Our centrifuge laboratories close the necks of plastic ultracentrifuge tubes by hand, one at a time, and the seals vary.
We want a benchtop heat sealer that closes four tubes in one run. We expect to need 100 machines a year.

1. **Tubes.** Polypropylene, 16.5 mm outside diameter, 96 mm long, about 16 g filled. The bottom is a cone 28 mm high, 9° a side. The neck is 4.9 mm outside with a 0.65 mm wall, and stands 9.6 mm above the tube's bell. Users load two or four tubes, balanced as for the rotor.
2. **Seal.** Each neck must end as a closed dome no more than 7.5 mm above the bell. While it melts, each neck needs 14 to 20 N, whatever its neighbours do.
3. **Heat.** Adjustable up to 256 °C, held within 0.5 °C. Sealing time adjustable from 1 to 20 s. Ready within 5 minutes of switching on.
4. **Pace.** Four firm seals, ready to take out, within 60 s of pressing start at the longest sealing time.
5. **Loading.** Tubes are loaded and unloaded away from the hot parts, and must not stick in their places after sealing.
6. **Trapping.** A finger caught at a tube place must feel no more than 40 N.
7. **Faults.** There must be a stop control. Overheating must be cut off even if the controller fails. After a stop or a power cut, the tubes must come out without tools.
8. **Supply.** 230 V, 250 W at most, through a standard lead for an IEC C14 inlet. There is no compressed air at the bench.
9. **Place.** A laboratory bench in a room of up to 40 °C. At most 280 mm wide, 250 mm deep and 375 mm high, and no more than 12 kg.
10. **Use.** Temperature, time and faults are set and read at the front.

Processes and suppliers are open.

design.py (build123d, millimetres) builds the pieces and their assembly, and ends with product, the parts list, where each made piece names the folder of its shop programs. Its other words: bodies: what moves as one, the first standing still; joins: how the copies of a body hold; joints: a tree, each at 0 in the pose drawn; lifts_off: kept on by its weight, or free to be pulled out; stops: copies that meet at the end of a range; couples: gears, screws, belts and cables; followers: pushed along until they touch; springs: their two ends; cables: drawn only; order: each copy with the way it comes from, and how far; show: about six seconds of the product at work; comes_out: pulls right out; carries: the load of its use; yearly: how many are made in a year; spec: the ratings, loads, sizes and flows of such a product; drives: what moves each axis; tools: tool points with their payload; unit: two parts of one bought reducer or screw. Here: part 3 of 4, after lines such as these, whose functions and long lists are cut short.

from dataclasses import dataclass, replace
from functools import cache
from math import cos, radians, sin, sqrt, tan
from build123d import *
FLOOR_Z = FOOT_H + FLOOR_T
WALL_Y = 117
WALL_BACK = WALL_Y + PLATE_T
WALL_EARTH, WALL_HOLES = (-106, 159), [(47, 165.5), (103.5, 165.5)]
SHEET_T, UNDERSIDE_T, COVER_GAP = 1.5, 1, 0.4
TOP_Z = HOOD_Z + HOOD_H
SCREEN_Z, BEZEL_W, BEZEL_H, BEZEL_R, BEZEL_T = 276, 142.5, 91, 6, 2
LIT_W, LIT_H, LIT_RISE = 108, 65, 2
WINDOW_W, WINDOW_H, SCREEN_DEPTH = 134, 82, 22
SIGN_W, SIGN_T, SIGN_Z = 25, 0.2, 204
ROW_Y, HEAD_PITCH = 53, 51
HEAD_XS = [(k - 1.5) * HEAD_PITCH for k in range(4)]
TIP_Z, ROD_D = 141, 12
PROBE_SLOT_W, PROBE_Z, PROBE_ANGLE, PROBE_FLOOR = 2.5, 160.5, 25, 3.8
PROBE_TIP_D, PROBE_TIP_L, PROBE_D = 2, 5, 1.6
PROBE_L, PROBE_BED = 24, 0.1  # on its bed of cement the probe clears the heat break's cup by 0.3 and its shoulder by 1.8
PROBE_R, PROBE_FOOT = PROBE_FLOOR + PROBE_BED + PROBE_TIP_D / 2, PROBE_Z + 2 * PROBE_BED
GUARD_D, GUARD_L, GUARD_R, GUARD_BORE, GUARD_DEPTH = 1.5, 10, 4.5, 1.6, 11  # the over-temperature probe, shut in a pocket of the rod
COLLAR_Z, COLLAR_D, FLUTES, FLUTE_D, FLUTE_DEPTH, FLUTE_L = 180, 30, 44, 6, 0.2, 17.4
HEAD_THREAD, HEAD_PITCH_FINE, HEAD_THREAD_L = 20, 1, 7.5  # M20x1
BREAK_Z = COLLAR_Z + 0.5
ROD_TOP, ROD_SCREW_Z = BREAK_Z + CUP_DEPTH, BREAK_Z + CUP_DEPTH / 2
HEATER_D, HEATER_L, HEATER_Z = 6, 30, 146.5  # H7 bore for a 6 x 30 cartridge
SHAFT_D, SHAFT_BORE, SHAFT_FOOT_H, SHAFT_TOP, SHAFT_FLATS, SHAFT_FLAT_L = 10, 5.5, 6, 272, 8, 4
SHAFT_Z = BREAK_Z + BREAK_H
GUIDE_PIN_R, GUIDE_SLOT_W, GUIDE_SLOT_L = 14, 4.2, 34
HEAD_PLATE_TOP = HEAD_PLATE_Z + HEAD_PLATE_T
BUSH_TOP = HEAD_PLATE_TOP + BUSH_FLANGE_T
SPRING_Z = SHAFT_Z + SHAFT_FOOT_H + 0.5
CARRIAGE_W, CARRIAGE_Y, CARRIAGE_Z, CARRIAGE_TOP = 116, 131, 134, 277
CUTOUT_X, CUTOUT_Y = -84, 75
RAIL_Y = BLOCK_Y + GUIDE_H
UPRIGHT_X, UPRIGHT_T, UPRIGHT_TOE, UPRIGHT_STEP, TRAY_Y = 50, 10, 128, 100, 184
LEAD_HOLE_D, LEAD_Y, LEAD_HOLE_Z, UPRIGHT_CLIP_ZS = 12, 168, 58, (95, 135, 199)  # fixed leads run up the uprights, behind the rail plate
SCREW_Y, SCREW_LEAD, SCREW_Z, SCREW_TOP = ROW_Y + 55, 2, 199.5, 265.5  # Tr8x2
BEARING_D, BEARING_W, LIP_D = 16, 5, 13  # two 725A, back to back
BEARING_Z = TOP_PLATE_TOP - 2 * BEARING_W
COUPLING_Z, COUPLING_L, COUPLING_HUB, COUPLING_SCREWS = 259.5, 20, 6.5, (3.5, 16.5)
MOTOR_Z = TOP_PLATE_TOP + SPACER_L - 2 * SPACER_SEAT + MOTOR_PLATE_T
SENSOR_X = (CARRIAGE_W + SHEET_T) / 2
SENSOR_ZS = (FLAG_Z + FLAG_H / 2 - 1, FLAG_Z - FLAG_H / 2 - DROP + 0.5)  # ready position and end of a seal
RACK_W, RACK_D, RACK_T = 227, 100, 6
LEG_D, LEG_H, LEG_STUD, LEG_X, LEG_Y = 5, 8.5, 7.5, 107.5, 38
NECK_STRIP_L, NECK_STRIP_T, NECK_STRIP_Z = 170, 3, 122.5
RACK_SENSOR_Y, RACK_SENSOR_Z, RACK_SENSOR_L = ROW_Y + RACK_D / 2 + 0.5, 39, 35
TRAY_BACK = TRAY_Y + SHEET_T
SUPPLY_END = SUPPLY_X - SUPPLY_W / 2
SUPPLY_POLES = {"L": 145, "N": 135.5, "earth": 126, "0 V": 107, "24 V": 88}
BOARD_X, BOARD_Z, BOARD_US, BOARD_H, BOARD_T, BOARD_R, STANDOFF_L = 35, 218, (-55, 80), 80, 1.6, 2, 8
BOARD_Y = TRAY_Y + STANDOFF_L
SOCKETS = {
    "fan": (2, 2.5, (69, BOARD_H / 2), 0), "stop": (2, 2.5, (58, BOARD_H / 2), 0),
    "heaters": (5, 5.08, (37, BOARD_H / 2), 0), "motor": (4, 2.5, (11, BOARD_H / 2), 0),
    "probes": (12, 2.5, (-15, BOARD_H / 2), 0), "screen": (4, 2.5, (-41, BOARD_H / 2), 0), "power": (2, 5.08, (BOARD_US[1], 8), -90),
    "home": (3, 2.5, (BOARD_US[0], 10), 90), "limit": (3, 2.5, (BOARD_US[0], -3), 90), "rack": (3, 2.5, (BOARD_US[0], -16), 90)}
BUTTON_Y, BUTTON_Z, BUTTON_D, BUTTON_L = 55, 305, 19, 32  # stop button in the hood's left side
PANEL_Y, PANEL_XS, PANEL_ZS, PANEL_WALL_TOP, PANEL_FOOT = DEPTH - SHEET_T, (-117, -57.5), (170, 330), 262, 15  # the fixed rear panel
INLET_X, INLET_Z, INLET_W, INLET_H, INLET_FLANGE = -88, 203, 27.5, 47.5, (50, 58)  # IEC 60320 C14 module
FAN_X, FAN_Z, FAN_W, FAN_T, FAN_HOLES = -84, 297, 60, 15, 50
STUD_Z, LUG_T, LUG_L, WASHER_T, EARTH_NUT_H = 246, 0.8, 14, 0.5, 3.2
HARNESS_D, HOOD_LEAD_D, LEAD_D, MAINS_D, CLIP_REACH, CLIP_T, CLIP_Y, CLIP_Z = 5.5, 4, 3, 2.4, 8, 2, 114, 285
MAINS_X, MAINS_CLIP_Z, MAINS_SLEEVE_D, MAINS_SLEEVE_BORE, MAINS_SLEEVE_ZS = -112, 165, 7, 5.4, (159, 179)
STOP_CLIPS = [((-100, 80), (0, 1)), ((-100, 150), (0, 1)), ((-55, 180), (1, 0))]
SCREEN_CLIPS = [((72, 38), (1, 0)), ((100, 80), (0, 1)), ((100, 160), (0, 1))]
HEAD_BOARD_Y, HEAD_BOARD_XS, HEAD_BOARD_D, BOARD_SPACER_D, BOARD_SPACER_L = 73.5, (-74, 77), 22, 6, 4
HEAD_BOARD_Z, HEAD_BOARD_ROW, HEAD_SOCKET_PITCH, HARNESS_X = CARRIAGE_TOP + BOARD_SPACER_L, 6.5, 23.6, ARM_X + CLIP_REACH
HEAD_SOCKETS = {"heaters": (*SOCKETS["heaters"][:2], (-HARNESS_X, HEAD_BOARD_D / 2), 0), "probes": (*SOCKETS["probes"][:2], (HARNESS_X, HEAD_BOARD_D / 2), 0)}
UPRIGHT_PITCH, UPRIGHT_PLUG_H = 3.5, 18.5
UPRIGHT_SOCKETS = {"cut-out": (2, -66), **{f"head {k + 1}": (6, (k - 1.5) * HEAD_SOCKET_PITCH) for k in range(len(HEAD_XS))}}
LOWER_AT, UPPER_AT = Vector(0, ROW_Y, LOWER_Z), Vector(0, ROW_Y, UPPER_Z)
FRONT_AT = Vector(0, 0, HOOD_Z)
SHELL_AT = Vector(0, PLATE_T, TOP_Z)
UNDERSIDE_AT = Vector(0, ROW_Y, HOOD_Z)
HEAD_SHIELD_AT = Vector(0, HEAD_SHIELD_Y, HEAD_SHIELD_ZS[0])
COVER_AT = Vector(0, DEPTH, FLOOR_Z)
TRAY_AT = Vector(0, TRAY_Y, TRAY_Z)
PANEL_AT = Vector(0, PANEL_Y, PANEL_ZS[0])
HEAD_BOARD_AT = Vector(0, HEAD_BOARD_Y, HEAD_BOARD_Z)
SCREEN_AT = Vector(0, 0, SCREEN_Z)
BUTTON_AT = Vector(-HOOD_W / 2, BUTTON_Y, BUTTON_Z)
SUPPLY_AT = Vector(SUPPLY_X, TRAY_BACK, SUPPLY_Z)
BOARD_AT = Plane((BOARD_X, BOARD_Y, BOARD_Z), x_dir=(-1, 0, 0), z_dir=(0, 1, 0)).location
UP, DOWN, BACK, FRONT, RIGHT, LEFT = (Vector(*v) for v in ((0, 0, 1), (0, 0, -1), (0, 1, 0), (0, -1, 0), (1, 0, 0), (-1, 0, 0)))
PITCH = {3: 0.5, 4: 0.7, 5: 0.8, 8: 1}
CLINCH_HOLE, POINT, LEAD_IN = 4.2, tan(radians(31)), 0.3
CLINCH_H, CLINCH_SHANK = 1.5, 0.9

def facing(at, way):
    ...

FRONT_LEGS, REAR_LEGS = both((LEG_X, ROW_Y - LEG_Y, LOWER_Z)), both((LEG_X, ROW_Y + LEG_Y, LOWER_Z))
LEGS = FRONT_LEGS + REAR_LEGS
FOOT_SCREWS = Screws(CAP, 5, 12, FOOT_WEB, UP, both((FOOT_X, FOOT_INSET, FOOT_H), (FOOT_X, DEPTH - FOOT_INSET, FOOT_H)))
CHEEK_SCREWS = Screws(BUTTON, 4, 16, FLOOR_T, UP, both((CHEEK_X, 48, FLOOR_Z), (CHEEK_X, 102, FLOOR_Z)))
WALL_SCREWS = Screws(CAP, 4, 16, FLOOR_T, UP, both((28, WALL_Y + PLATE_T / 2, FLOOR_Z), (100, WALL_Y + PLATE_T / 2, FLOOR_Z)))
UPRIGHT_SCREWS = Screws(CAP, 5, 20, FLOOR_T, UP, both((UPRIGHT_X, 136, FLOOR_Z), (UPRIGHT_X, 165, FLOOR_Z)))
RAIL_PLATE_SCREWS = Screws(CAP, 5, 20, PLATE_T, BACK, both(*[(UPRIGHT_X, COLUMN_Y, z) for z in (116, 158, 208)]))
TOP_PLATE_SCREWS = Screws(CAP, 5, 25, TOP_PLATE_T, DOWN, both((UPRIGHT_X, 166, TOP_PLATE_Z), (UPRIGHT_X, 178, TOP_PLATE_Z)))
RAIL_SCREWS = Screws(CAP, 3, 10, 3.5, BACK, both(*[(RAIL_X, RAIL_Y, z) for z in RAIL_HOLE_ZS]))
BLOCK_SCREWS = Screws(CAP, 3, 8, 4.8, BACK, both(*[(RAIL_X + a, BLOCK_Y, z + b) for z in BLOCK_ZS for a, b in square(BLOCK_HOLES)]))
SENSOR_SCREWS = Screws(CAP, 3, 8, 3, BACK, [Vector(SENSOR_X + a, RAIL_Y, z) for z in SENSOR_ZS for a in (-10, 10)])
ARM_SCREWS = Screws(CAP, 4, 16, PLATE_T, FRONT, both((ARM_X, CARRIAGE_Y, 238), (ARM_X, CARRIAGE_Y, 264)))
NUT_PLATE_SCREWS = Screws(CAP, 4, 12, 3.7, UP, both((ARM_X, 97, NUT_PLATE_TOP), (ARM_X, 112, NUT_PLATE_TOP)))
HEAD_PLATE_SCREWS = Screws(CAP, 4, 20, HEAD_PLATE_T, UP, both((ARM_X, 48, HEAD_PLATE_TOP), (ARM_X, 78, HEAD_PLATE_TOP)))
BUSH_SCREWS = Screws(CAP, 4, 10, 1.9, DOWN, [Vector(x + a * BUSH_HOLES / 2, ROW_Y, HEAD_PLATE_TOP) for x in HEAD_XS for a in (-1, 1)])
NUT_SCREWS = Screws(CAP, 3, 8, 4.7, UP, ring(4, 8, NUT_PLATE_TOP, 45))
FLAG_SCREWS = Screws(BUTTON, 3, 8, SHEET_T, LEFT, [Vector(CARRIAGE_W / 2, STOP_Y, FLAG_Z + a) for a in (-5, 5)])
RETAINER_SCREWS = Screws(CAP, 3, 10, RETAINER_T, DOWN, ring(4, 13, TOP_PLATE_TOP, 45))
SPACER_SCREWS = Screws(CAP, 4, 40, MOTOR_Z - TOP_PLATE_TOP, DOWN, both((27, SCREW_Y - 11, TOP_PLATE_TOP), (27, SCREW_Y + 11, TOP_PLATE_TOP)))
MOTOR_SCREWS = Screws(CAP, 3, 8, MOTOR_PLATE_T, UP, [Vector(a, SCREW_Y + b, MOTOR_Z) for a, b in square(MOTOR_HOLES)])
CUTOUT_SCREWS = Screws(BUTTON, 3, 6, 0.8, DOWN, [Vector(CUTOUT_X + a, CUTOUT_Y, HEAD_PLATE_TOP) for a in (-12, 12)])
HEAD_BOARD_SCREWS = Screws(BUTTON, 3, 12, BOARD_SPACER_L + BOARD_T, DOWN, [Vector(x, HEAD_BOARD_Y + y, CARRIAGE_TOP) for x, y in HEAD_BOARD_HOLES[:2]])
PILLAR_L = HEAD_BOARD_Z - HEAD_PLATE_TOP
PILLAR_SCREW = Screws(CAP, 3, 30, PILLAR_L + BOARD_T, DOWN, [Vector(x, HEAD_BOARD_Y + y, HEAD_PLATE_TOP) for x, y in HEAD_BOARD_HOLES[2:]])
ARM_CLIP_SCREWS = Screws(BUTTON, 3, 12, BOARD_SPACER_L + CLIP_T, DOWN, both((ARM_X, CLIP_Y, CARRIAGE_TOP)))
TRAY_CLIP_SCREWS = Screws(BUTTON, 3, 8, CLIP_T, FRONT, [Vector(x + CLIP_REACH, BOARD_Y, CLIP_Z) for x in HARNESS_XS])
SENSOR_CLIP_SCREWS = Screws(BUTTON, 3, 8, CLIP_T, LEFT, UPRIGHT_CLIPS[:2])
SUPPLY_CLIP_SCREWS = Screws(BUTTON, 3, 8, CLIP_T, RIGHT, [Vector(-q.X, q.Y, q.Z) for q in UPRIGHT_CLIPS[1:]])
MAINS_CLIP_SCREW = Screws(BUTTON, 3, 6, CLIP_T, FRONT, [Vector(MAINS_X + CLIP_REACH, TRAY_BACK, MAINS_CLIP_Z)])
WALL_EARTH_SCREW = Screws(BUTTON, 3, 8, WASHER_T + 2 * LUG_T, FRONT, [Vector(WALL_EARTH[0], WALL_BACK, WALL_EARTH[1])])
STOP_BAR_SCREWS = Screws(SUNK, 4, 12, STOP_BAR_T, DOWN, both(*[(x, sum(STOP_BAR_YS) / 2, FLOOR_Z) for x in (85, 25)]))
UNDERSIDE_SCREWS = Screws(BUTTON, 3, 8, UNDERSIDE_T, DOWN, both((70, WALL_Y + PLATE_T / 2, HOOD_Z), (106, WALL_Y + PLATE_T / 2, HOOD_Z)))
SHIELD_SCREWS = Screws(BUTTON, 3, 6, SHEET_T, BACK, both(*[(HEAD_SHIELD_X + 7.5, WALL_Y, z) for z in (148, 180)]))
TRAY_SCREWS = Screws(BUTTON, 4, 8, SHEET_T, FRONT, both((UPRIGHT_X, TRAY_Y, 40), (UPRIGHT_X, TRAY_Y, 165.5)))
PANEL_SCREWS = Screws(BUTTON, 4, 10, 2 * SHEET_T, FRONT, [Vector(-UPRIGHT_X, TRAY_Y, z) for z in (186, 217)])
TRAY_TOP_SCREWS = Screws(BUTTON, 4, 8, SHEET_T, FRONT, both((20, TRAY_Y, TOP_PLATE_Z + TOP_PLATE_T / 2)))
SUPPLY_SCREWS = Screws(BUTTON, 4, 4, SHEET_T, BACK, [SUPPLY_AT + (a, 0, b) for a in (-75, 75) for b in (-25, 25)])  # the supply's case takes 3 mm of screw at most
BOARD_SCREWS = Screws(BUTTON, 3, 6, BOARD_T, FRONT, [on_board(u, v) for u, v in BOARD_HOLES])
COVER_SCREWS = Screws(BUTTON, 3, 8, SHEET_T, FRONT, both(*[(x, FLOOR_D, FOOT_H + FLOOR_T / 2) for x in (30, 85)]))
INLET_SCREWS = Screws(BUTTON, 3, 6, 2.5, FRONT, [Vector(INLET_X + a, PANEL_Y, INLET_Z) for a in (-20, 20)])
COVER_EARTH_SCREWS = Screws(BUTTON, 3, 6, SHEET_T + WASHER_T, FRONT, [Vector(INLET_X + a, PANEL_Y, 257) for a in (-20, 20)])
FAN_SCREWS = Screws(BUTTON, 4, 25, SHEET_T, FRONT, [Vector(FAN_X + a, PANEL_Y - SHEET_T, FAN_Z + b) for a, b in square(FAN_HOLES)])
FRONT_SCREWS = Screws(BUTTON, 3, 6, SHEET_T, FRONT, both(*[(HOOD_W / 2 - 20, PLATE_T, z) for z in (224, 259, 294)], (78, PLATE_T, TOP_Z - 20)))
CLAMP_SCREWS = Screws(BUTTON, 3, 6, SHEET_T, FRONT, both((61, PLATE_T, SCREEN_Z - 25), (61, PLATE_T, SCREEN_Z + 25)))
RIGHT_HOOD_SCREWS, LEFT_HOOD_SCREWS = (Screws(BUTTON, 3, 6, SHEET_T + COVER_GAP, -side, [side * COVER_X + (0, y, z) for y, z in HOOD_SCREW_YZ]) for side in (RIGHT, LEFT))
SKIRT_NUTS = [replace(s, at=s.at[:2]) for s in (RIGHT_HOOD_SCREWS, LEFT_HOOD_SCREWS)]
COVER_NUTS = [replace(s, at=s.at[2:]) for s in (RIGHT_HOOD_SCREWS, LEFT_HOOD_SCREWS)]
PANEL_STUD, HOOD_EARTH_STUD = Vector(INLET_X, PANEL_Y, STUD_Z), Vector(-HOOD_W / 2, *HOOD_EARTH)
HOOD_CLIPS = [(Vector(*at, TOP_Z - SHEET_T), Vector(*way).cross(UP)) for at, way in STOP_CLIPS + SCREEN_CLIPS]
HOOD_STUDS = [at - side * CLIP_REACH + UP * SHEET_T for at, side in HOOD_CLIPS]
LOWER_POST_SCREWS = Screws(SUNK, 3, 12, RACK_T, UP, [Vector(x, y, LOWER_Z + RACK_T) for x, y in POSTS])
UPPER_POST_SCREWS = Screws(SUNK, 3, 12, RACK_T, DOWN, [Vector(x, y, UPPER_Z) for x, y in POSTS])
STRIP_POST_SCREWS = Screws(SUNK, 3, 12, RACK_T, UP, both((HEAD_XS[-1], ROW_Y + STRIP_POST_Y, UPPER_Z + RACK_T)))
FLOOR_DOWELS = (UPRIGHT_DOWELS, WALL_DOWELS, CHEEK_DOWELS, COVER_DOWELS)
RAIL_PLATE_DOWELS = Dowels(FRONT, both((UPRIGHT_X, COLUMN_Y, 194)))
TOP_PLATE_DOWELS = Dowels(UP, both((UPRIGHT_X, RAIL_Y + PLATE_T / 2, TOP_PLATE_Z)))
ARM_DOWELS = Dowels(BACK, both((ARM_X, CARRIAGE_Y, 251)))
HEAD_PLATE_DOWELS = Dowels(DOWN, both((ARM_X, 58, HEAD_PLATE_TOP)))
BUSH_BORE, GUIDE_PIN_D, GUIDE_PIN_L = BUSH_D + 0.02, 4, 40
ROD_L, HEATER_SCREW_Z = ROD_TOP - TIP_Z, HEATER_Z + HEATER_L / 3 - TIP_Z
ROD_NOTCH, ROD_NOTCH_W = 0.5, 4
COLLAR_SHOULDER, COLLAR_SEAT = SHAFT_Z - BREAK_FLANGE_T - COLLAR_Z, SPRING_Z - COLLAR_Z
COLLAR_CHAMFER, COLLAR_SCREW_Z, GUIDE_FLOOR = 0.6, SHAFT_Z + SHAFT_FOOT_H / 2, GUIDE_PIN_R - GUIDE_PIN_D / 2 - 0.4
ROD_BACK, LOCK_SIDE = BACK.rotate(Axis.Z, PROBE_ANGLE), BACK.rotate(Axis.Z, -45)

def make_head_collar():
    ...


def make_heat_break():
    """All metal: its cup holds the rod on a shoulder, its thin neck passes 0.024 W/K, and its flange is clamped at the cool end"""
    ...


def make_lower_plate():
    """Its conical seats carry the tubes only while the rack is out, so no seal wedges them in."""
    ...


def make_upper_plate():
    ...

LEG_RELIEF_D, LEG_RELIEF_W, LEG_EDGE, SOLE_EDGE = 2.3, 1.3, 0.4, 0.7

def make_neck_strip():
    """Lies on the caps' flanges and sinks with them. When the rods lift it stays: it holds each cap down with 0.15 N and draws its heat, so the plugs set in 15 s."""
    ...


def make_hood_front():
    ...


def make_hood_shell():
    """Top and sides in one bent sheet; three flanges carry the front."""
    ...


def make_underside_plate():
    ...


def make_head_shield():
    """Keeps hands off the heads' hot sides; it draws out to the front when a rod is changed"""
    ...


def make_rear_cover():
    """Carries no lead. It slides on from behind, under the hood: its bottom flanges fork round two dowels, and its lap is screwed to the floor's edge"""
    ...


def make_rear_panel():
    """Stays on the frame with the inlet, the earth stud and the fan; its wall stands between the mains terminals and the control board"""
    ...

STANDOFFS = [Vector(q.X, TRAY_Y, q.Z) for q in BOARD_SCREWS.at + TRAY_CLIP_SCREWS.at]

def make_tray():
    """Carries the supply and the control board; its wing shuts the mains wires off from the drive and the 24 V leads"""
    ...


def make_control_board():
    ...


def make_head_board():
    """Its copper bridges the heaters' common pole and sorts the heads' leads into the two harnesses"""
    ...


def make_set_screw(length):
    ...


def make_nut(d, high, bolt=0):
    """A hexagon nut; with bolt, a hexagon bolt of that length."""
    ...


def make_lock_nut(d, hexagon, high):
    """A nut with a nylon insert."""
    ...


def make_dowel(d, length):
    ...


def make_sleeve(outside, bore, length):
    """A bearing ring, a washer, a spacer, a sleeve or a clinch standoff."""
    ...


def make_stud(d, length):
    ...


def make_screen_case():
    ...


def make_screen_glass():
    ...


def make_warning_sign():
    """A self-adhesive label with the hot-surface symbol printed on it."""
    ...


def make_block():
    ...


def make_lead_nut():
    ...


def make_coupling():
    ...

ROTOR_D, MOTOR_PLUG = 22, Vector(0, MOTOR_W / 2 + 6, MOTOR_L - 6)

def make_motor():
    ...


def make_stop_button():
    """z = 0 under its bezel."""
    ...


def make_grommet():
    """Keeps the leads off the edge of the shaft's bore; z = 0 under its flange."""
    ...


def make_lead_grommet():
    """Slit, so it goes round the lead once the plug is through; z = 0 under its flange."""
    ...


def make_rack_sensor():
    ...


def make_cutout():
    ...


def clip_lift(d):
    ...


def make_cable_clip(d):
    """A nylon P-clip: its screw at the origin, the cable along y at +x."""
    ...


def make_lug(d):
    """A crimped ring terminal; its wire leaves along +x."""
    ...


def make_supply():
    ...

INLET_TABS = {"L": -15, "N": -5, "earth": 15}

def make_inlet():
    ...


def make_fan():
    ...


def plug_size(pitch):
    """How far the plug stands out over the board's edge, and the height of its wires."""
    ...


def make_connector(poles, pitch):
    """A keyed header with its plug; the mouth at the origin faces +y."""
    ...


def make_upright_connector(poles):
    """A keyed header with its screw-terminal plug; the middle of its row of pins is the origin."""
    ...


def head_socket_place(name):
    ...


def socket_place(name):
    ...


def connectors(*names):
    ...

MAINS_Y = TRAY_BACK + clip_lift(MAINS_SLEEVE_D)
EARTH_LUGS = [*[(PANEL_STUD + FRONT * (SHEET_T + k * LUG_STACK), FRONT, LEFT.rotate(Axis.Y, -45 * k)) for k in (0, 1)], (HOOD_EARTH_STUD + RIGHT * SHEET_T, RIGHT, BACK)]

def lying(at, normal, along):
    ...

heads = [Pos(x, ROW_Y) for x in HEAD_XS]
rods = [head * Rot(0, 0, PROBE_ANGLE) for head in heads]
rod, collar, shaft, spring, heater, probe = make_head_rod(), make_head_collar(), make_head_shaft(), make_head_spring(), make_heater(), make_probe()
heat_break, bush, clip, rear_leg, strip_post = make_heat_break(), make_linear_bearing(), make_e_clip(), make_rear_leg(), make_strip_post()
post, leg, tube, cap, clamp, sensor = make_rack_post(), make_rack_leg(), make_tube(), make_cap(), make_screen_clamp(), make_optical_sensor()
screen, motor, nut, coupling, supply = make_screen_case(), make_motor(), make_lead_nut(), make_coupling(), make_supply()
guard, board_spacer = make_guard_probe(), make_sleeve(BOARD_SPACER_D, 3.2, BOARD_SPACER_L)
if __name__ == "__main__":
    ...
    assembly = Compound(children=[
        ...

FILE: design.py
        *[head * Pos(0, GUIDE_PIN_R, HEAD_PLATE_TOP - 1 - GUIDE_PIN_L) * make_dowel(GUIDE_PIN_D, GUIDE_PIN_L) for head in heads],  # Guide pin
        Pos(CUTOUT_X, CUTOUT_Y, HEAD_PLATE_TOP) * make_cutout(),  # Thermal cut-out-1
        Pos(HEAD_BOARD_AT) * make_head_board(),  # Head board-1
        *[Pos(q) * board_spacer for q in HEAD_BOARD_SCREWS.at + ARM_CLIP_SCREWS.at],  # Board spacer
        Pos(PILLAR_SCREW.at[0]) * make_sleeve(BOARD_SPACER_D, 3.2, PILLAR_L),  # Board pillar-1
        *[head_socket_place(f"head {k + 1}") * make_upright_connector(UPRIGHT_SOCKETS[f"head {k + 1}"][0]) for k in range(len(heads))],  # Head connector
        head_socket_place("cut-out") * make_upright_connector(UPRIGHT_SOCKETS["cut-out"][0]),  # Cut-out connector-1
        head_socket_place("heaters") * make_connector(*HEAD_SOCKETS["heaters"][:2]),  # Carriage power connector-1
        head_socket_place("probes") * make_connector(*HEAD_SOCKETS["probes"][:2]),  # Carriage signal connector-1
        *[at * Pos(0, 0, TIP_Z) * rod for at in rods],  # Head rod
        *[at * Pos(0, 0, HEATER_Z) * heater for at in rods],  # Heater
        *[at * facing((0, HEATER_D / 2 - 0.02 + 3, TIP_Z + HEATER_SCREW_Z), BACK) * make_set_screw(3) for at in rods],  # Heater screw
        *[at * Pos(0, -PROBE_R, PROBE_FOOT) * probe for at in rods],  # Probe
        *[at * Pos(GUARD_R, 0, ROD_TOP - GUARD_DEPTH) * guard for at in rods],  # Guard probe
        *[head * Pos(0, 0, COLLAR_Z) * collar for head in heads],  # Head collar
        *[at * Pos(0, 0, BREAK_Z) * heat_break for at in rods],  # Heat break
        *[at * facing((0, ROD_D / 2 - ROD_NOTCH + 3, ROD_SCREW_Z), BACK) * make_set_screw(3) for at in rods],  # Rod screw
        *[head * Pos(0, 0, SHAFT_Z) * shaft for head in heads],  # Head shaft
        *[head * facing(LOCK_SIDE * (HEAD_THREAD / 2 + 4) + UP * COLLAR_SCREW_Z, LOCK_SIDE) * make_set_screw(4) for head in heads],  # Collar screw
        *[head * Pos(0, 0, SHAFT_TOP) * make_grommet() for head in heads],  # Grommet

        *[head * Pos(0, 0, SPRING_Z) * spring for head in heads],  # Head spring
        *[head * Pos(0, 0, BUSH_TOP) * clip for head in heads],  # E-clip
        Pos(LOWER_AT) * make_lower_plate(),  # Lower plate-1
        Pos(UPPER_AT) * make_upper_plate(),  # Upper plate-1
        *[Pos(q) * post for q in LOWER_POST_SCREWS.at],  # Rack post
        *[Pos(q.X, q.Y, FLOOR_Z) * leg for q in FRONT_LEGS],  # Rack leg
        *[Pos(q.X, q.Y, FLOOR_Z) * rear_leg for q in REAR_LEGS],  # Rear leg
        *[Pos(q) * strip_post for q in STRIP_POST_SCREWS.at],  # Strip post
        *[head * tube for head in heads],  # Tube
        Pos(0, ROW_Y, NECK_STRIP_Z) * make_neck_strip(),  # Neck strip-1
        *[head * Pos(0, 0, NECK_STRIP_Z) * cap for head in heads],  # Cap
        Pos(FRONT_AT) * make_hood_front(),  # Hood front-1
        Pos(SHELL_AT) * make_hood_shell(),  # Hood shell-1
        Pos(UNDERSIDE_AT) * make_underside_plate(),  # Underside plate-1
        Pos(HEAD_SHIELD_AT) * make_head_shield(),  # Head shield-1
        Pos(0, 0, SIGN_Z) * make_warning_sign(),  # Warning sign-1
        Pos(COVER_AT) * make_rear_cover(),  # Rear cover-1
        Pos(SCREEN_AT) * screen,  # Screen case-1
        Pos(0, 0.3 - BEZEL_T, SCREEN_Z + LIT_RISE) * make_screen_glass(),  # Screen glass-1
        *[lying(q, BACK, RIGHT if q.X > 0 else LEFT) * clamp for q in CLAMP_SCREWS.at],  # Screen clamp
        facing(BUTTON_AT, LEFT) * make_stop_button(),  # Stop button-1
        facing(BUTTON_AT + RIGHT * SHEET_T, RIGHT) * make_nut(BUTTON_D, 3),  # Stop button nut-1
        Pos(TRAY_AT) * make_tray(),  # Tray-1
        Pos(SUPPLY_AT) * supply,  # Power supply-1
        BOARD_AT * make_control_board(),  # Control board-1
        *connectors("power"),  # Power connector
        *connectors("heaters"),  # Heater connector
        *connectors("probes"),  # Probe connector
        *connectors("motor"),  # Motor connector
        *connectors("screen"),  # Screen connector
        *connectors("fan"),  # Fan connector
        *connectors("stop"),  # Stop connector
        *connectors("home"),  # Home connector
        *connectors("limit"),  # Limit connector
        *connectors("rack"),  # Rack connector
        Pos(PANEL_AT) * make_rear_panel(),  # Rear panel-1
        Pos(INLET_X, PANEL_Y, INLET_Z) * make_inlet(),  # Mains inlet-1
        lying((FAN_X, PANEL_Y - SHEET_T, FAN_Z), FRONT, RIGHT) * make_fan(),  # Fan-1
        facing((0, RACK_SENSOR_Y, RACK_SENSOR_Z), BACK) * make_rack_sensor(),  # Rack sensor-1
        lying((0, WALL_BACK, RACK_SENSOR_Z), BACK, RIGHT) * make_nut(8, 4),  # Rack sensor nut-1
        facing((UPRIGHT_X + UPRIGHT_T / 2, LEAD_Y, LEAD_HOLE_Z), RIGHT) * make_lead_grommet(),  # Lead grommet-1
        *[facing(at, way) * make_stud(4, 12) for at, way in ((PANEL_STUD, FRONT), (HOOD_EARTH_STUD, RIGHT))],  # Earth stud
        *[lying(at, way, out) * make_lug(4) for at, way, out in EARTH_LUGS],  # Earth lug
        *[facing(at + way * LUG_T, way) * make_sleeve(8, 4.3, WASHER_T) for at, way, _ in EARTH_LUGS],  # Toothed washer
        *[facing(at + way * (LUG_T + WASHER_T), way) * make_nut(4, EARTH_NUT_H) for at, way, _ in EARTH_LUGS],  # Earth nut
        *[facing(q, BACK) * make_sleeve(6, 3.2, WASHER_T) for q in WALL_EARTH_SCREW.at + [q + BACK * SHEET_T for q in COVER_EARTH_SCREWS.at]],  # Bonding washer
        *[lying(WALL_EARTH_SCREW.at[0] + BACK * (WASHER_T + k * LUG_T), BACK, way) * make_lug(3) for k, way in enumerate((DOWN, UP))],  # Bonding lug
        *[lying(q + UP * BOARD_SPACER_L, UP, RIGHT if q.X > 0 else LEFT) * make_cable_clip(HARNESS_D) for q in ARM_CLIP_SCREWS.at],  # Carriage clip
        *[lying(q, BACK, LEFT) * make_cable_clip(HARNESS_D) for q in TRAY_CLIP_SCREWS.at],  # Tray clip
        *[lying(q, RIGHT, FRONT) * make_cable_clip(LEAD_D) for q in SENSOR_CLIP_SCREWS.at],  # Sensor clip
        *[lying(q, LEFT, FRONT) * make_cable_clip(2 * LEAD_D) for q in SUPPLY_CLIP_SCREWS.at],  # Supply clip
        lying(MAINS_CLIP_SCREW.at[0], BACK, LEFT) * make_cable_clip(MAINS_SLEEVE_D),  # Mains clip-1
        Pos(MAINS_X, MAINS_Y, MAINS_SLEEVE_ZS[0]) * make_sleeve(MAINS_SLEEVE_D + 0.2, MAINS_SLEEVE_BORE, MAINS_SLEEVE_ZS[1] - MAINS_SLEEVE_ZS[0]),  # Mains sleeve-1
        *[facing(q, DOWN) * make_stud(3, 8) for q in HOOD_STUDS],  # Hood stud
        *[lying(at - side * CLIP_REACH, DOWN, side) * make_cable_clip(HOOD_LEAD_D) for at, side in HOOD_CLIPS],  # Hood clip
        *[facing(q + DOWN * (SHEET_T + CLIP_T), DOWN) * make_nut(3, 2.4) for q in HOOD_STUDS],  # Hood clip nut
        *[facing(q, BACK) * make_sleeve(CLINCH_HOLE, 3, STANDOFF_L) for q in STANDOFFS],  # Standoff
        *[copy for nuts in SKIRT_NUTS for copy in nuts.nuts(UNDERSIDE_T)],  # Skirt nut
        *[copy for nuts in COVER_NUTS for copy in nuts.nuts()],  # Cover nut
        *[copy for nuts in (INLET_SCREWS, COVER_EARTH_SCREWS) for copy in nuts.nuts()],  # Panel nut
        *MAINS_CLIP_SCREW.nuts(),  # Tray nut
        *[facing(q + FRONT * FAN_T, FRONT) * make_lock_nut(4, 3.2, 5) for q in FAN_SCREWS.at],  # Fan nut
        *[copy for dowels in FLOOR_DOWELS for copy in dowels.copies()],  # Floor dowel
        *RAIL_PLATE_DOWELS.copies(),  # Rail plate dowel
        *TOP_PLATE_DOWELS.copies(),  # Top plate dowel
        *ARM_DOWELS.copies(),  # Arm dowel
        *HEAD_PLATE_DOWELS.copies(),  # Head plate dowel
        *FOOT_SCREWS.copies(),  # Foot screw
        *CHEEK_SCREWS.copies(),  # Cheek screw
        *WALL_SCREWS.copies(),  # Wall screw
        *UPRIGHT_SCREWS.copies(),  # Upright screw
        *RAIL_PLATE_SCREWS.copies(),  # Rail plate screw
        *TOP_PLATE_SCREWS.copies(),  # Top plate screw
        *RAIL_SCREWS.copies(),  # Rail screw
        *BLOCK_SCREWS.copies(),  # Block screw
        *SENSOR_SCREWS.copies(),  # Sensor screw
        *ARM_SCREWS.copies(),  # Arm screw
        *NUT_PLATE_SCREWS.copies(),  # Nut plate screw
        *HEAD_PLATE_SCREWS.copies(),  # Head plate screw
        *BUSH_SCREWS.copies(),  # Linear bearing screw
        *NUT_SCREWS.copies(),  # Lead nut screw
        *FLAG_SCREWS.copies(),  # Flag screw
        *RETAINER_SCREWS.copies(),  # Retainer screw
        *SPACER_SCREWS.copies(),  # Spacer screw
        *MOTOR_SCREWS.copies(),  # Motor screw
        *CUTOUT_SCREWS.copies(),  # Cut-out screw
        *HEAD_BOARD_SCREWS.copies(),  # Head board screw
        *PILLAR_SCREW.copies(),  # Pillar screw
        *ARM_CLIP_SCREWS.copies(),  # Carriage clip screw
        *TRAY_CLIP_SCREWS.copies(),  # Tray clip screw
        *SENSOR_CLIP_SCREWS.copies(),  # Sensor clip screw
        *SUPPLY_CLIP_SCREWS.copies(),  # Supply clip screw
        *MAINS_CLIP_SCREW.copies(),  # Mains clip screw
        *WALL_EARTH_SCREW.copies(),  # Wall earth screw
        *COVER_EARTH_SCREWS.copies(),  # Cover earth screw
        *PANEL_SCREWS.copies(),  # Panel screw
        *STOP_BAR_SCREWS.copies(),  # Rack stop screw
        *UNDERSIDE_SCREWS.copies(),  # Underside screw
        *SHIELD_SCREWS.copies(),  # Shield screw
        *TRAY_SCREWS.copies(),  # Tray screw
        *TRAY_TOP_SCREWS.copies(),  # Tray top screw
        *SUPPLY_SCREWS.copies(),  # Supply screw
        *BOARD_SCREWS.copies(),  # Board screw
        *COVER_SCREWS.copies(),  # Cover screw
        *INLET_SCREWS.copies(),  # Inlet screw
        *FAN_SCREWS.copies(),  # Fan screw
        *FRONT_SCREWS.copies(),  # Front screw
        *CLAMP_SCREWS.copies(),  # Clamp screw
        *RIGHT_HOOD_SCREWS.copies(),  # Right hood screw
        *LEFT_HOOD_SCREWS.copies(),  # Left hood screw
        *LOWER_POST_SCREWS.copies(),  # Lower post screw
        *UPPER_POST_SCREWS.copies(),  # Upper post screw
        *STRIP_POST_SCREWS.copies(),  # Strip post screw
    ])

# ---------------------------------------------------------------- product
SCREW_SETS = {
    "Foot screw": FOOT_SCREWS, "Cheek screw": CHEEK_SCREWS, "Wall screw": WALL_SCREWS, "Upright screw": UPRIGHT_SCREWS,
    "Rail plate screw": RAIL_PLATE_SCREWS, "Top plate screw": TOP_PLATE_SCREWS, "Rail screw": RAIL_SCREWS, "Block screw": BLOCK_SCREWS,
    "Sensor screw": SENSOR_SCREWS, "Arm screw": ARM_SCREWS, "Nut plate screw": NUT_PLATE_SCREWS, "Head plate screw": HEAD_PLATE_SCREWS,
    "Linear bearing screw": BUSH_SCREWS, "Lead nut screw": NUT_SCREWS, "Flag screw": FLAG_SCREWS, "Retainer screw": RETAINER_SCREWS,
    "Spacer screw": SPACER_SCREWS, "Motor screw": MOTOR_SCREWS, "Cut-out screw": CUTOUT_SCREWS, "Head board screw": HEAD_BOARD_SCREWS, "Pillar screw": PILLAR_SCREW,
    "Carriage clip screw": ARM_CLIP_SCREWS, "Tray clip screw": TRAY_CLIP_SCREWS, "Sensor clip screw": SENSOR_CLIP_SCREWS,
    "Supply clip screw": SUPPLY_CLIP_SCREWS, "Mains clip screw": MAINS_CLIP_SCREW, "Panel screw": PANEL_SCREWS,
    "Wall earth screw": WALL_EARTH_SCREW, "Cover earth screw": COVER_EARTH_SCREWS, "Rack stop screw": STOP_BAR_SCREWS,
    "Underside screw": UNDERSIDE_SCREWS, "Shield screw": SHIELD_SCREWS, "Tray screw": TRAY_SCREWS, "Tray top screw": TRAY_TOP_SCREWS, "Supply screw": SUPPLY_SCREWS,
    "Board screw": BOARD_SCREWS, "Cover screw": COVER_SCREWS, "Inlet screw": INLET_SCREWS, "Fan screw": FAN_SCREWS,
    "Front screw": FRONT_SCREWS, "Clamp screw": CLAMP_SCREWS, "Right hood screw": RIGHT_HOOD_SCREWS, "Left hood screw": LEFT_HOOD_SCREWS,
    "Lower post screw": LOWER_POST_SCREWS, "Upper post screw": UPPER_POST_SCREWS, "Strip post screw": STRIP_POST_SCREWS}
CONNECTORS = {"Power connector": "power", "Heater connector": "heaters", "Probe connector": "probes", "Motor connector": "motor", "Screen connector": "screen",
              "Fan connector": "fan", "Stop connector": "stop", "Home connector": "home", "Limit connector": "limit", "Rack connector": "rack"}
HARNESS_CONNECTORS = {"Carriage power connector": "heaters", "Carriage signal connector": "probes"}
HEAD_NUMBERS = range(1, len(HEAD_XS) + 1)
HEAD_BOARD_PLUGS = [*[f"Head connector-{k}" for k in HEAD_NUMBERS], "Cut-out connector-1", *[f"{name}-1" for name in HARNESS_CONNECTORS]]
AL, AL_SHEET = "aluminium 6061-T6", "aluminium 5052-H32"
DARK, PALE, BLASTED = "#4a4948 anodised aluminium", "#d6d6d2 paint", "#5e5d5c stainless steel"


def every(name, count=None):
    return [f"{name}-{k + 1}" for k in range(count or len(SCREW_SETS[name].at))]


def made(name, material, finish=None, **more):
    return {name: {"folder": name.lower().replace(" ", "_"), "material": material, "finish": finish or material, **more}}


def bought(name, what, finish, grams, **more):
    return {name: {"bought": what, "finish": finish, "grams": grams, **more}}


def thread(male, d, pitch, start, end):
    return {"male": male, "d": d, "pitch": pitch, "from": list(start), "to": list(end)}


def tapped(part):
    return [thread(False, h["d"], PITCH[h["d"]], h["at"], h["at"] + h["way"] * h["depth"]) for h in part.chart if h["kind"] == "tap"]


def put(copies, way=UP, travel=40):
    return {"put": [copies] if isinstance(copies, str) else copies, "from": list(way), "travel": travel}


def fasten(*names):
    return [put(every(name), -SCREW_SETS[name].way, SCREW_SETS[name].length + 1) for name in names]


def group(name, first, *steps):
    return {"group": name, "steps": [{"put": [first] if isinstance(first, str) else first}, *steps]}


def head_steps(k):
    return [group(f"rod {k}", f"Head rod-{k}", put(f"Heater-{k}", UP, 42), put(f"Heater screw-{k}", ROD_BACK, 6), put(f"Probe-{k}", -ROD_BACK, 8),
                  put(f"Guard probe-{k}", UP, 12), put(f"Heat break-{k}", UP, 10), put(f"Rod screw-{k}", ROD_BACK, 6)),
            group(f"head {k}", f"Head collar-{k}", put(f"@rod {k}", UP, 90), put(f"Head shaft-{k}"), put(f"Collar screw-{k}", LOCK_SIDE, 8),
                  put(f"Grommet-{k}", UP, 8), put(f"Head spring-{k}", UP, 70)),
            {"put": [f"@head {k}"], "path": [[0, 0, -80], [0, -80, 0]]}, put(f"E-clip-{k}", FRONT, 20)]


def cable(d, colour, *stations, body="frame"):
    """Stations are (point, direction), or (point, direction, body) where it is another body's."""
    return {"d": d, "finish": colour + " plastic", "through": [[s[2] if len(s) > 2 else body, list(s[0]), list(Vector(s[1]).normalized())] for s in stations]}


def plug(name, across=0, place=socket_place):
    """Where a cable enters that plug at a board's edge."""
    at, (out, high) = place(name), plug_size(SOCKETS[name][1])
    end = (at * Pos(across, out, high)).position
    return end, (at * Pos(across, 0, high)).position - end


def upright_pole(name, pole):
    """Where a lead enters an upright plug of the head board; the poles count from the left."""
    return head_socket_place(name).position + ((pole - (UPRIGHT_SOCKETS[name][0] + 1) / 2) * UPRIGHT_PITCH, 0, UPRIGHT_PLUG_H - 1)


def clipped(at, way, reach=5):
    """A lead's straight run through a clip."""
    return [(Vector(at) + Vector(way) * side * reach, way) for side in (-1, 1)]


def head_leads(k):
    """Two leads each of heater, probe and guard probe rise loose through the shaft and arch over into the head's plug."""
    axis, across, leads = Vector(HEAD_XS[k - 1], ROW_Y, 0), RIGHT.rotate(Axis.Z, PROBE_ANGLE), []
    pairs = ((1.3, "red", UP * (HEATER_Z + HEATER_L), RIGHT * 1.2, Vector(0, 0), RIGHT * 1.2, 18),
             (0.6, "white", UP * (PROBE_FOOT + PROBE_L) - ROD_BACK * PROBE_R, across * 0.35, Vector(0, -1.4), RIGHT * 0.4, 22),
             (0.6, "yellow", UP * (ROD_TOP - GUARD_DEPTH + GUARD_L) + across * GUARD_R, ROD_BACK * -0.35, Vector(0, 1.4), RIGHT * 0.4, 14))
    for d, colour, start, apart, lane, beside, arch in pairs:
        for side in (-1, 1):
            first, foot, end = axis + start + apart * side, axis + lane + beside * side, upright_pole(f"head {k}", len(leads) + 1)
            over = Vector(end.X - foot.X, end.Y - foot.Y).normalized()
            middle = (foot + end) / 2 + over.cross(UP) * side * d / 2
            leads.append(cable(d, colour, (first, UP), ((first.X, first.Y, ROD_TOP + 3), UP), (foot + UP * SHAFT_Z, UP), (foot + UP * (SHAFT_TOP + 2), UP),
                               ((middle.X, middle.Y, end.Z + arch), over, "carriage"), (end, DOWN, "carriage"), body=f"head {k}"))
    return leads


def harness(name, colour):
    """From its plug on the head board through the carriage's clip, in a free loop to the tray's clip and down into its plug."""
    start, end = plug(name, place=head_socket_place)[0], plug(name)[0]
    near, far = Vector(start.X, CLIP_Y, HEAD_BOARD_Z + clip_lift(HARNESS_D)), Vector(end.X, BOARD_Y + clip_lift(HARNESS_D), CLIP_Z)
    return cable(HARNESS_D, colour, (start, BACK, "carriage"), *[(*station, "carriage") for station in clipped(near, BACK, 3)],
                 (((near.X + 3 * far.X) / 4, far.Y - 24, CLIP_Z + 30), (far.X - near.X, 60, 0)), *clipped(far, DOWN, 4), ((far.X, far.Y, end.Z), DOWN))


def supply_pole(name, shift=0):
    return Vector(SUPPLY_END, TRAY_BACK + 12 + shift, SUPPLY_POLES[name])


def inlet_tab(name):
    return Vector(INLET_X - 4, PANEL_Y - 27, INLET_Z + INLET_TABS[name])


def lug_end(k):
    at, way, out = EARTH_LUGS[k]
    return at + way * 2 + out * LUG_L


def sleeved(turn):
    """One of the three wires' ways down the mains sleeve."""
    lane = Vector(MAINS_X, MAINS_Y) + (RIGHT * 1.4).rotate(Axis.Z, turn)
    return [(lane + UP * z, DOWN) for z in reversed(MAINS_SLEEVE_ZS)]


def hood_run(clips):
    return [station for at, way in clips for station in clipped((*at, TOP_Z - SHEET_T - clip_lift(HOOD_LEAD_D)), way)]


def upright_run(screws, d, shift=0):
    return [station for q in screws.at for station in clipped(q - screws.way * clip_lift(d) + FRONT * (CLIP_REACH + shift), UP)]


LUG_RISE = WASHER_T + 2
# Electrics
#   230 V, 1.1 A: inlet with two-pole switch and two T2A fuses, on the fixed rear panel -> 0.75 mm2 live and neutral -> supply. The switch cuts everything.
#   The mains wires have no slack: they run in a clipped sleeve, walled in by the earthed tray, rear panel, supply and cover.
#   Earth: inlet -> its own stud on the rear panel -> supply -> back wall -> hood shell; toothed washers bite through the coats, on the rear cover too.
#   The hood shell's flanges and their seats are masked from the powder, so the front screws bond the hood front.
#   24 V, 13 A from the supply -> 1.5 mm2 pair, clipped up the left upright -> board J1 and its 10 A fuse; 8.2 A are drawn at most. A 1 A fuse guards the small loads.
#   5 V, 0.5 A from the board's converter U1: controller, probe converter, guard probes, comparators, watchdog, lift circuit, buzzer. 3.3 V from U4 feeds the control probes.
#   Heaters' 24 V, 6.7 A: through the 16 A relay K1, which three things drop without the controller, and which the controller can't hold in against them:
#     the stop button, which opens its coil's circuit (two-core cable -> J11);
#     the comparators U5, when any guard probe passes 272 C or its lead breaks, whatever the control probe reads;
#     the watchdog U6, 0.1 s after the controller's last pulse. The controller stops pulsing if the screen's link falls silent.
#   Motor's 24 V, 1 A: through a 2 A fuse and the relay K2. When K1 drops, the selector U7 takes the driver from the controller, the timer U8 steps
#     the carriage up at 7 mm/s until the home sensor stops it (2.3 s at most), and K2 cuts the motor about 5 s after K1: a category 1 stop.
#   Heaters, 4 x 1.7 A: MOSFETs Q1 to Q4 -> J2 -> five-core harness -> head board -> each head's plug.
#   The bimetal cut-out in the common lead, plugged into the head board, guards against an overheated hood.
#   Control and guard probes, Pt1000: each head's plug -> head board -> twelve-core shielded harness -> J3 -> converter U3.
#     The controller stops when a rod's two probes differ by 30 K, so a loose or shorted probe of either kind is found.
#   Stepper, 1.5 A a phase: DRV8825 module A1 (2.2 A) -> J4 -> four-core cable. It needs no brake and has no encoder.
#   Screen, 0.2 A and the serial link: J5. Its stop key, like a control probe at 262 C, switches the heaters off, raises the carriage and then drops K1.
#   Home, lower limit and rack sensors, 24 V NPN: J6, J7, J8. The rack sensor's lead passes a grommet in the right upright and is clipped up its outside. Fan, 0.08 A: J9.
#   No cover has a loop: the rear cover carries no lead and comes off first; the hood's two plugs and its earth lug on the back wall then lie open.
CABLES = [
    cable(MAINS_D, "brown", (inlet_tab("L"), LEFT), (inlet_tab("L") + LEFT * 9, LEFT), *sleeved(0), (supply_pole("L"), RIGHT)),
    cable(MAINS_D, "blue", (inlet_tab("N"), LEFT), *sleeved(-120), ((-112.7, 191, 147), (0, 0.3, -1)), (supply_pole("N"), RIGHT)),
    cable(MAINS_D, "green", (inlet_tab("earth"), LEFT), ((-107, 196, 227), (-0.3, 0.7, 1)), ((-111.5, 207, 240), (0, 1, 1)), (lug_end(0), RIGHT)),
    cable(MAINS_D, "green", (lug_end(1), EARTH_LUGS[1][2]), ((-115, 196, 198), (0.1, -0.4, -1)), *sleeved(120), ((-114, 197, 141), (0, 0.3, -1)), (supply_pole("earth", 2), RIGHT)),
    cable(MAINS_D, "green", (supply_pole("earth", -2), LEFT), ((-110, 184, 123), FRONT), ((-108, 142, 122), FRONT), ((WALL_EARTH[0], WALL_BACK + LUG_RISE, 138), UP),
          ((WALL_EARTH[0], WALL_BACK + LUG_RISE, WALL_EARTH[1] - LUG_L), UP)),
    cable(MAINS_D, "green", ((WALL_EARTH[0], WALL_BACK + LUG_RISE + LUG_T, WALL_EARTH[1] + LUG_L), UP), ((-113, 129, 222), (-0.2, 0, 1)), (lug_end(2), FRONT)),
    *[cable(LEAD_D, colour, (supply_pole(pole), LEFT), ((-112, 184, SUPPLY_POLES[pole]), FRONT), ((-96, LEAD_Y - shift, SUPPLY_POLES[pole] + 2), (1, 0, 0.2)),
            *upright_run(SUPPLY_CLIP_SCREWS, 2 * LEAD_D, shift), ((-71, 184, plug("power", across)[0].Z - 2), (-0.2, 1, 0.3)), (plug("power", across)[0] + LEFT * 5, RIGHT), plug("power", across))
      for colour, pole, shift, across in (("red", "24 V", -LEAD_D / 2, 2.54), ("black", "0 V", LEAD_D / 2, -2.54))],
    cable(HOOD_LEAD_D, "black", (BUTTON_AT + (BUTTON_L - 8, 0, 8), UP), *hood_run(STOP_CLIPS), ((plug("stop")[0].X - 3, plug("stop")[0].Y - 4, 305), (0.2, 0.25, -1)), plug("stop")),
    cable(4, "black", (Vector(0, SCREW_Y, MOTOR_Z) + MOTOR_PLUG, BACK), ((20, 170, 326), BACK), ((plug("motor")[0].X, plug("motor")[0].Y, 298), DOWN), plug("motor")),
    cable(HOOD_LEAD_D, "grey", ((39, SCREEN_DEPTH + 4, SCREEN_Z + 24), BACK), ((43, 44, 316), (0.4, 0, 1)), *hood_run(SCREEN_CLIPS), ((86, 194, 304), (-0.4, 0.25, -1)), plug("screen")),
    *[cable(1.2, colour, ((FAN_X + FAN_W / 2, 208, FAN_Z - 20 + across), RIGHT), plug("fan", -across)) for colour, across in (("red", 1.25), ("black", -1.25))],
    cable(LEAD_D, "black", ((SENSOR_X + 13, RAIL_Y - 1.5, SENSOR_ZS[0]), (1, -0.1, 0)), ((110, 174, 208), (0, 1, 0.8)), plug("home")),
    cable(LEAD_D, "black", ((SENSOR_X + 13, RAIL_Y - 1.5, SENSOR_ZS[1]), (1, -0.1, 0)), ((104, 158, 166), (0.2, 0.3, 1)), ((112, 180, 200), (0, 1, 0.8)), plug("limit")),
    cable(LEAD_D, "grey", ((0, RACK_SENSOR_Y + RACK_SENSOR_L, RACK_SENSOR_Z), BACK), *clipped((UPRIGHT_X, LEAD_Y, LEAD_HOLE_Z), RIGHT, 6), ((68, LEAD_Y, LEAD_HOLE_Z + 12), UP),
          *upright_run(SENSOR_CLIP_SCREWS, LEAD_D), ((84, 172, 166), (1, 0.1, 0.6)), ((108, 183, 186), (0.2, 1, 1)), plug("rack")),
    harness("heaters", "orange"), harness("probes", "grey"),
    *[cable(1.8, "red", ((CUTOUT_X + 3.5 * side, CUTOUT_Y + 14, HEAD_PLATE_TOP + 9), BACK), ((CUTOUT_X + 3.5 * side, 98, CARRIAGE_TOP + 2), UP),
            ((CUTOUT_X + 9 + 2.5 * side, 80, HEAD_BOARD_Z + 31), (1, -2, 0)), (upright_pole("cut-out", pole), DOWN), body="carriage") for pole, side in ((1, -1), (2, 1))],
    *[lead for k in HEAD_NUMBERS for lead in head_leads(k)]]

SCREEN_UNIT = "5-inch colour touch panel 800 x 480, 24 V 4 W, serial"
MOTOR_UNIT = "stepper motor NEMA 17 x 48, 0.55 N m, 1.5 A, double shaft, ends cut to 11 and 7"
SCREW_UNIT = "lead screw Tr8x2 with bronze flange nut, ends machined"
THRUST_UNIT = "angular contact ball bearing 725A, 5 x 16 x 5, 30 degrees, matched pair, 660 N axial"
BUTTON_UNIT = "latching stop push button 19 mm, red, normally closed, 24 V 5 A, with plug"
RACK_OUT = WALL_Y

LEG_THREAD = [thread(True, 3, PITCH[3], (0, 0, LEG_H + LEG_RELIEF_W), (0, 0, LEG_H + LEG_STUD))]
product = {
    "name": "Four-head heat sealer for ultracentrifuge tubes",
    "yearly": 100,
    "pieces": {
        **made("Floor", AL, DARK), **made("Right cheek", AL, DARK), **made("Left cheek", AL, DARK), **made("Back wall", AL, DARK),
        **made("Rack stop", "acetal (POM)", "black plastic"),
        **made("Upright", AL), **made("Rail plate", AL), **made("Top plate", AL), **made("Bearing retainer", AL), **made("Motor spacer", AL), **made("Motor plate", AL),
        **made("Hand dial", AL, DARK),
        **made("Carriage back", AL), **made("Carriage arm", AL), **made("Nut plate", AL), **made("Head plate", AL), **made("Flag", AL_SHEET),
        **made("Head rod", "brass C360", "#8e8d8a nickel"),
        **made("Head collar", "stainless steel 303", "#7b7a78 stainless steel",
               threads=[thread(False, HEAD_THREAD, HEAD_PITCH_FINE, (0, 0, COLLAR_SEAT), (0, 0, COLLAR_SEAT - HEAD_THREAD_L)), *tapped(make_head_collar())]),
        **made("Head shaft", "bearing steel 100Cr6", "steel", threads=[thread(True, HEAD_THREAD, HEAD_PITCH_FINE, (0, 0, 0), (0, 0, SHAFT_FOOT_H))]),
        **made("Heat break", "stainless steel 303", threads=tapped(make_heat_break())),
        **made("Head spring", "stainless steel 304"),
        **made("Lower plate", AL, DARK, threads=[thread(False, 3, PITCH[3], q - LOWER_AT, q - LOWER_AT + UP * RACK_T) for q in LEGS]), **made("Upper plate", AL, DARK),
        **made("Rack post", "stainless steel 303", BLASTED), **made("Strip post", "stainless steel 303", BLASTED),
        **made("Rack leg", "stainless steel 303", BLASTED, threads=LEG_THREAD), **made("Rear leg", "stainless steel 303", BLASTED, threads=LEG_THREAD),
        **made("Neck strip", AL, DARK), **made("Cap", AL),
        **made("Hood front", AL, PALE), **made("Hood shell", AL_SHEET, PALE), **made("Underside plate", "stainless steel 304", BLASTED), **made("Head shield", AL_SHEET, DARK), **made("Rear cover", AL_SHEET, "#4a4948 paint"),
        **made("Tray", AL_SHEET), **made("Screen clamp", AL_SHEET), **made("Rear panel", AL_SHEET, "#4a4948 paint"),
        **made("Control board", "FR4", "green plastic"), **made("Head board", "FR4", "green plastic"),
        **bought("Foot", "rubber foot 32 x 23 with moulded-in steel washer", "#353432 rubber", 17, material="rubber"),
        **bought("Tube", "heat-seal ultracentrifuge tube 16.5 x 96, bell top, conical, filled", "white plastic", 16, material="PP", prop=True),
        **bought("Screen case", SCREEN_UNIT, "black plastic", 190, threads=tapped(make_screen_case())), **bought("Screen glass", SCREEN_UNIT, "#72c8d8 plastic", 70),
        **bought("Warning sign", "hot-surface warning label ISO 7010 W017, 25 mm, self-adhesive polyester", "yellow plastic", 0.1),
        **bought("Rail", "miniature profile rail MGNR12 x 125", "stainless steel", 81),
        **bought("Rail block", "recirculating ball block MGN12H", "stainless steel", 54, threads=tapped(make_block())),
        **bought("Linear bearing", "flanged linear ball bearing LMH10, steel cage, no seals, 120 C", "steel", 52),
        **bought("Lead screw", SCREW_UNIT, "stainless steel", 17, threads=[thread(True, 5, PITCH[5], (0, 0, 2 * BEARING_W - 0.5), (0, 0, COUPLING_Z - 1 - BEARING_Z))]),
        **bought("Lead nut", SCREW_UNIT, "bronze", 11, threads=tapped(make_lead_nut())),
        **bought("Bearing outer ring", THRUST_UNIT, "steel", 3.2), **bought("Bearing inner ring", THRUST_UNIT, "steel", 1.5),
        **bought("Coupling", "beam coupling 19 x 20, bores 4 and 5, 0.8 N m", "aluminium", 13, threads=tapped(make_coupling())),
        **bought("Motor", MOTOR_UNIT, "black paint", 300, threads=tapped(make_motor())), **bought("Motor rotor", MOTOR_UNIT, "steel", 90),
        **bought("Guide pin", "hardened dowel pin ISO 8734, 4 m6 x 40", "steel", 3.9),
        **bought("Collar screw", "brass-tipped set screw M3 x 4", "stainless steel", 0.2, threads=[thread(True, 3, PITCH[3], (0, 0, 0), (0, 0, -4))]),
        **bought("Skirt nut", "self-clinching nut M3, type SP, hardened stainless steel, for 1 mm stainless sheet", "stainless steel", 0.3, threads=[thread(False, 3, PITCH[3], (0, 0, CLINCH_H), (0, 0, -CLINCH_SHANK))]),
        **bought("Grommet", "silicone flanged grommet 5.5 x 4.3", "red plastic", 0.1, material="silicone"),
        **bought("Lead grommet", "slit rubber flanged grommet 12 x 3.6", "black rubber", 1.5, material="rubber"),
        **bought("Stop button", BUTTON_UNIT, "#c0281e plastic", 18, threads=[thread(True, BUTTON_D, 1, (0, 0, 0), (0, 0, -BUTTON_L / 2))]),
        **bought("Stop button nut", "panel nut M19x1", "nickel", 3, threads=[thread(False, BUTTON_D, 1, (0, 0, 0), (0, 0, 3))]),
        **bought("Heater", "cartridge heater 6 x 30, 24 V 40 W, mica-glass leads", "stainless steel", 5),
        **bought("Probe", f"Pt1000 class A temperature probe, steel sheath {PROBE_D} x {PROBE_L} overall with a {PROBE_TIP_D} x {PROBE_TIP_L} tip, 400 C", "stainless steel", 0.4),
        **bought("Guard probe", f"Pt1000 class B temperature probe {GUARD_D} x {GUARD_L}, steel sheath, 400 C", "stainless steel", 0.2),
        **bought("Optical sensor", "slotted optical sensor, 5 mm gap, 24 V NPN", "black plastic", 3),
        **bought("Rack sensor", "inductive proximity sensor M8x1, all metals, 2 mm, 24 V NPN", "nickel", 10, threads=[thread(True, 8, 1, (0, 0, 0), (0, 0, RACK_SENSOR_L))]),
        **bought("Thermal cut-out", "bimetal thermal cut-out KSD301, 70 C, 10 A, manual reset", "black plastic", 5),
        **bought("Head connector", "MC 8 A keyed upright header and screw plug, 6 poles", "green plastic", 6),
        **bought("Cut-out connector", "MC 8 A keyed upright header and screw plug, 2 poles", "green plastic", 2),
        **bought("Board spacer", f"plain spacer for M3, {BOARD_SPACER_D} x {BOARD_SPACER_L}", "aluminium", 0.2), **bought("Board pillar", f"plain spacer for M3, {BOARD_SPACER_D} x {PILLAR_L}", "aluminium", 1.2),
        **bought("Power supply", "enclosed power supply 100-240 V to 24 V 320 W, with fan", "aluminium", 900, threads=tapped(make_supply())),
        **bought("Mains inlet", "IEC C14 inlet 250 V with two-pole switch and two T2A fuses", "black plastic", 35),
        **bought("Fan", "fan 60 x 15, 24 V 2 W", "black plastic", 35),
        **{name: {"bought": f"{'MSTB 12 A' if SOCKETS[key][1] > 5 else 'JST XH 3 A'} keyed header and plug, {SOCKETS[key][0]} poles",
                  "finish": "green plastic" if SOCKETS[key][1] > 5 else "white plastic", "grams": round(SOCKETS[key][0] * SOCKETS[key][1] ** 2 / 12, 1)} for name, key in (CONNECTORS | HARNESS_CONNECTORS).items()},
        **bought("Earth lug", "ring terminal M4", "tin", 1), **bought("Bonding lug", "ring terminal M3", "tin", 1),
        **bought("Toothed washer", "toothed lock washer DIN 6797 M4", "zinc steel", 0.1), **bought("Bonding washer", "toothed lock washer DIN 6797 M3", "zinc steel", 0.1),
        **bought("Carriage clip", "nylon P-clip 5.5", "white plastic", 0.5), **bought("Tray clip", "nylon P-clip 5.5", "white plastic", 0.5), **bought("Sensor clip", "nylon P-clip 3", "white plastic", 0.4),
        **bought("Supply clip", "nylon P-clip 6", "white plastic", 0.5), **bought("Mains clip", "nylon P-clip 7", "white plastic", 0.6), **bought("Hood clip", "nylon P-clip 4", "white plastic", 0.4),
        **bought("Mains sleeve", "silicone insulating sleeve 5.4 x 0.9, 4 kV, cut to 20", "black plastic", 0.4, material="silicone"),
        **{name: {"bought": what} for name, what in {
            "Lock nut": "ISO7040 M5", "Stop bolt": "ISO4017 M5x25", "Stop nut": "ISO4032 M5",
            "Coupling screw": "ISO4026 M3x6", "Dial screw": "ISO4026 M3x12", "Heater screw": "ISO4026 M3x3", "Rod screw": "ISO4026 M3x3", "E-clip": "DIN6799 8",
            "Rack sensor nut": "ISO4035 M8x1", "Earth stud": "STUD M4x12", "Earth nut": "ISO4032 M4", "Fan nut": "ISO10511 M4",
            "Standoff": "STANDOFF M3x8", "Cover nut": "CLINCH M3", "Panel nut": "CLINCH M3", "Tray nut": "CLINCH M3",
            "Hood stud": "STUD M3x8", "Hood clip nut": "ISO4032 M3"}.items()},
        **{name + " dowel": {"bought": "ISO2338 4x12"} for name in ("Floor", "Rail plate", "Top plate", "Arm", "Head plate")},
        **{name: {"bought": f"{s.kind} M{s.d}x{s.length}"} for name, s in SCREW_SETS.items()}},
    "bodies": {
        "frame": ["Floor-1"],
        "carriage": ["Carriage back-1", "Nut plate-1", "Head plate-1", "Flag-1", "Lead nut-1", "Thermal cut-out-1", "Head board-1", "Board pillar-1", *HEAD_BOARD_PLUGS,
                     *[c for name in ("Carriage arm", "Carriage clip", "Arm dowel", "Head plate dowel") for c in every(name, 2)],
                     *[c for name in ("Rail block", "Linear bearing", "Guide pin", "Head spring", "Board spacer") for c in every(name, 4)],
                     *[c for name in ("Block screw", "Arm screw", "Nut plate screw", "Head plate screw", "Linear bearing screw", "Lead nut screw", "Flag screw",
                                      "Cut-out screw", "Head board screw", "Pillar screw", "Carriage clip screw") for c in every(name)]],
        "screw": ["Lead screw-1", "Lock nut-1", "Coupling-1", "Motor rotor-1", "Hand dial-1", "Dial screw-1", *every("Bearing inner ring", 2), *every("Coupling screw", 2)],
        **{f"head {k}": [f"{name}-{k}" for name in ("Head shaft", "Head collar", "Head rod", "Heater", "Heater screw", "Probe", "Guard probe", "Heat break", "Rod screw",
                                                     "Collar screw", "Grommet", "E-clip")] for k in HEAD_NUMBERS},
        "rack": ["Lower plate-1", "Upper plate-1", "Neck strip-1", *every("Rack post", 6), *every("Rack leg", 2), *every("Rear leg", 2), *every("Strip post", 2),
                 *every("Tube", 4), *every("Cap", 4), *every("Lower post screw"), *every("Upper post screw"), *every("Strip post screw")]},
    "joins": [
        *[[c, "Floor-1", "press"] for c in every("Floor dowel", 8)], *[[c, "Rail plate-1", "press"] for c in every("Top plate dowel", 2)],
        *[[f"{pin}-{k}", f"{host}-{k}", "press"] for pin, host in (("Rail plate dowel", "Upright"), ("Arm dowel", "Carriage arm"), ("Head plate dowel", "Carriage arm")) for k in (1, 2)],
        *[[c, "Head plate-1", "press"] for c in every("Guide pin", 4)], *[[c, "Tray-1", "press"] for c in every("Standoff", len(STANDOFFS))],
        *[[c, "Underside plate-1", "press"] for c in every("Skirt nut", 4)], *[[c, "Rear cover-1", "press"] for c in every("Cover nut", 4)], ["Tray nut-1", "Tray-1", "press"],
        *[[c, "Rear panel-1", "press"] for c in ("Earth stud-1", *every("Panel nut", 4))], *[[c, "Hood shell-1", "press"] for c in ("Earth stud-2", *every("Hood stud", len(HOOD_STUDS)))],
        ["Mains clip-1", "Mains sleeve-1", "clamp"], ["Lead grommet-1", "Upright-1", "press"], *[[c, "Head board-1", "solder"] for c in HEAD_BOARD_PLUGS],
        *[[f"{name}-1", "Control board-1", "solder"] for name in CONNECTORS], ["Warning sign-1", "Hood front-1", "glue"], ["Screen glass-1", "Screen case-1", "glue"],  # the screen comes bonded
        *[["Neck strip-1", c, "rests"] for c in every("Cap", 4)],
        *[[f"{name}-{k}", f"Head rod-{k}", "glue"] for name in ("Probe", "Guard probe") for k in HEAD_NUMBERS],  # bedded in ceramic cement
        *[join for k in HEAD_NUMBERS for join in ([f"Tube-{k}", "Lower plate-1", "rests"], [f"Cap-{k}", f"Tube-{k}", "rests"],
                                                  [f"E-clip-{k}", f"Head shaft-{k}", "snap"], [f"Grommet-{k}", f"Head shaft-{k}", "press"])]],
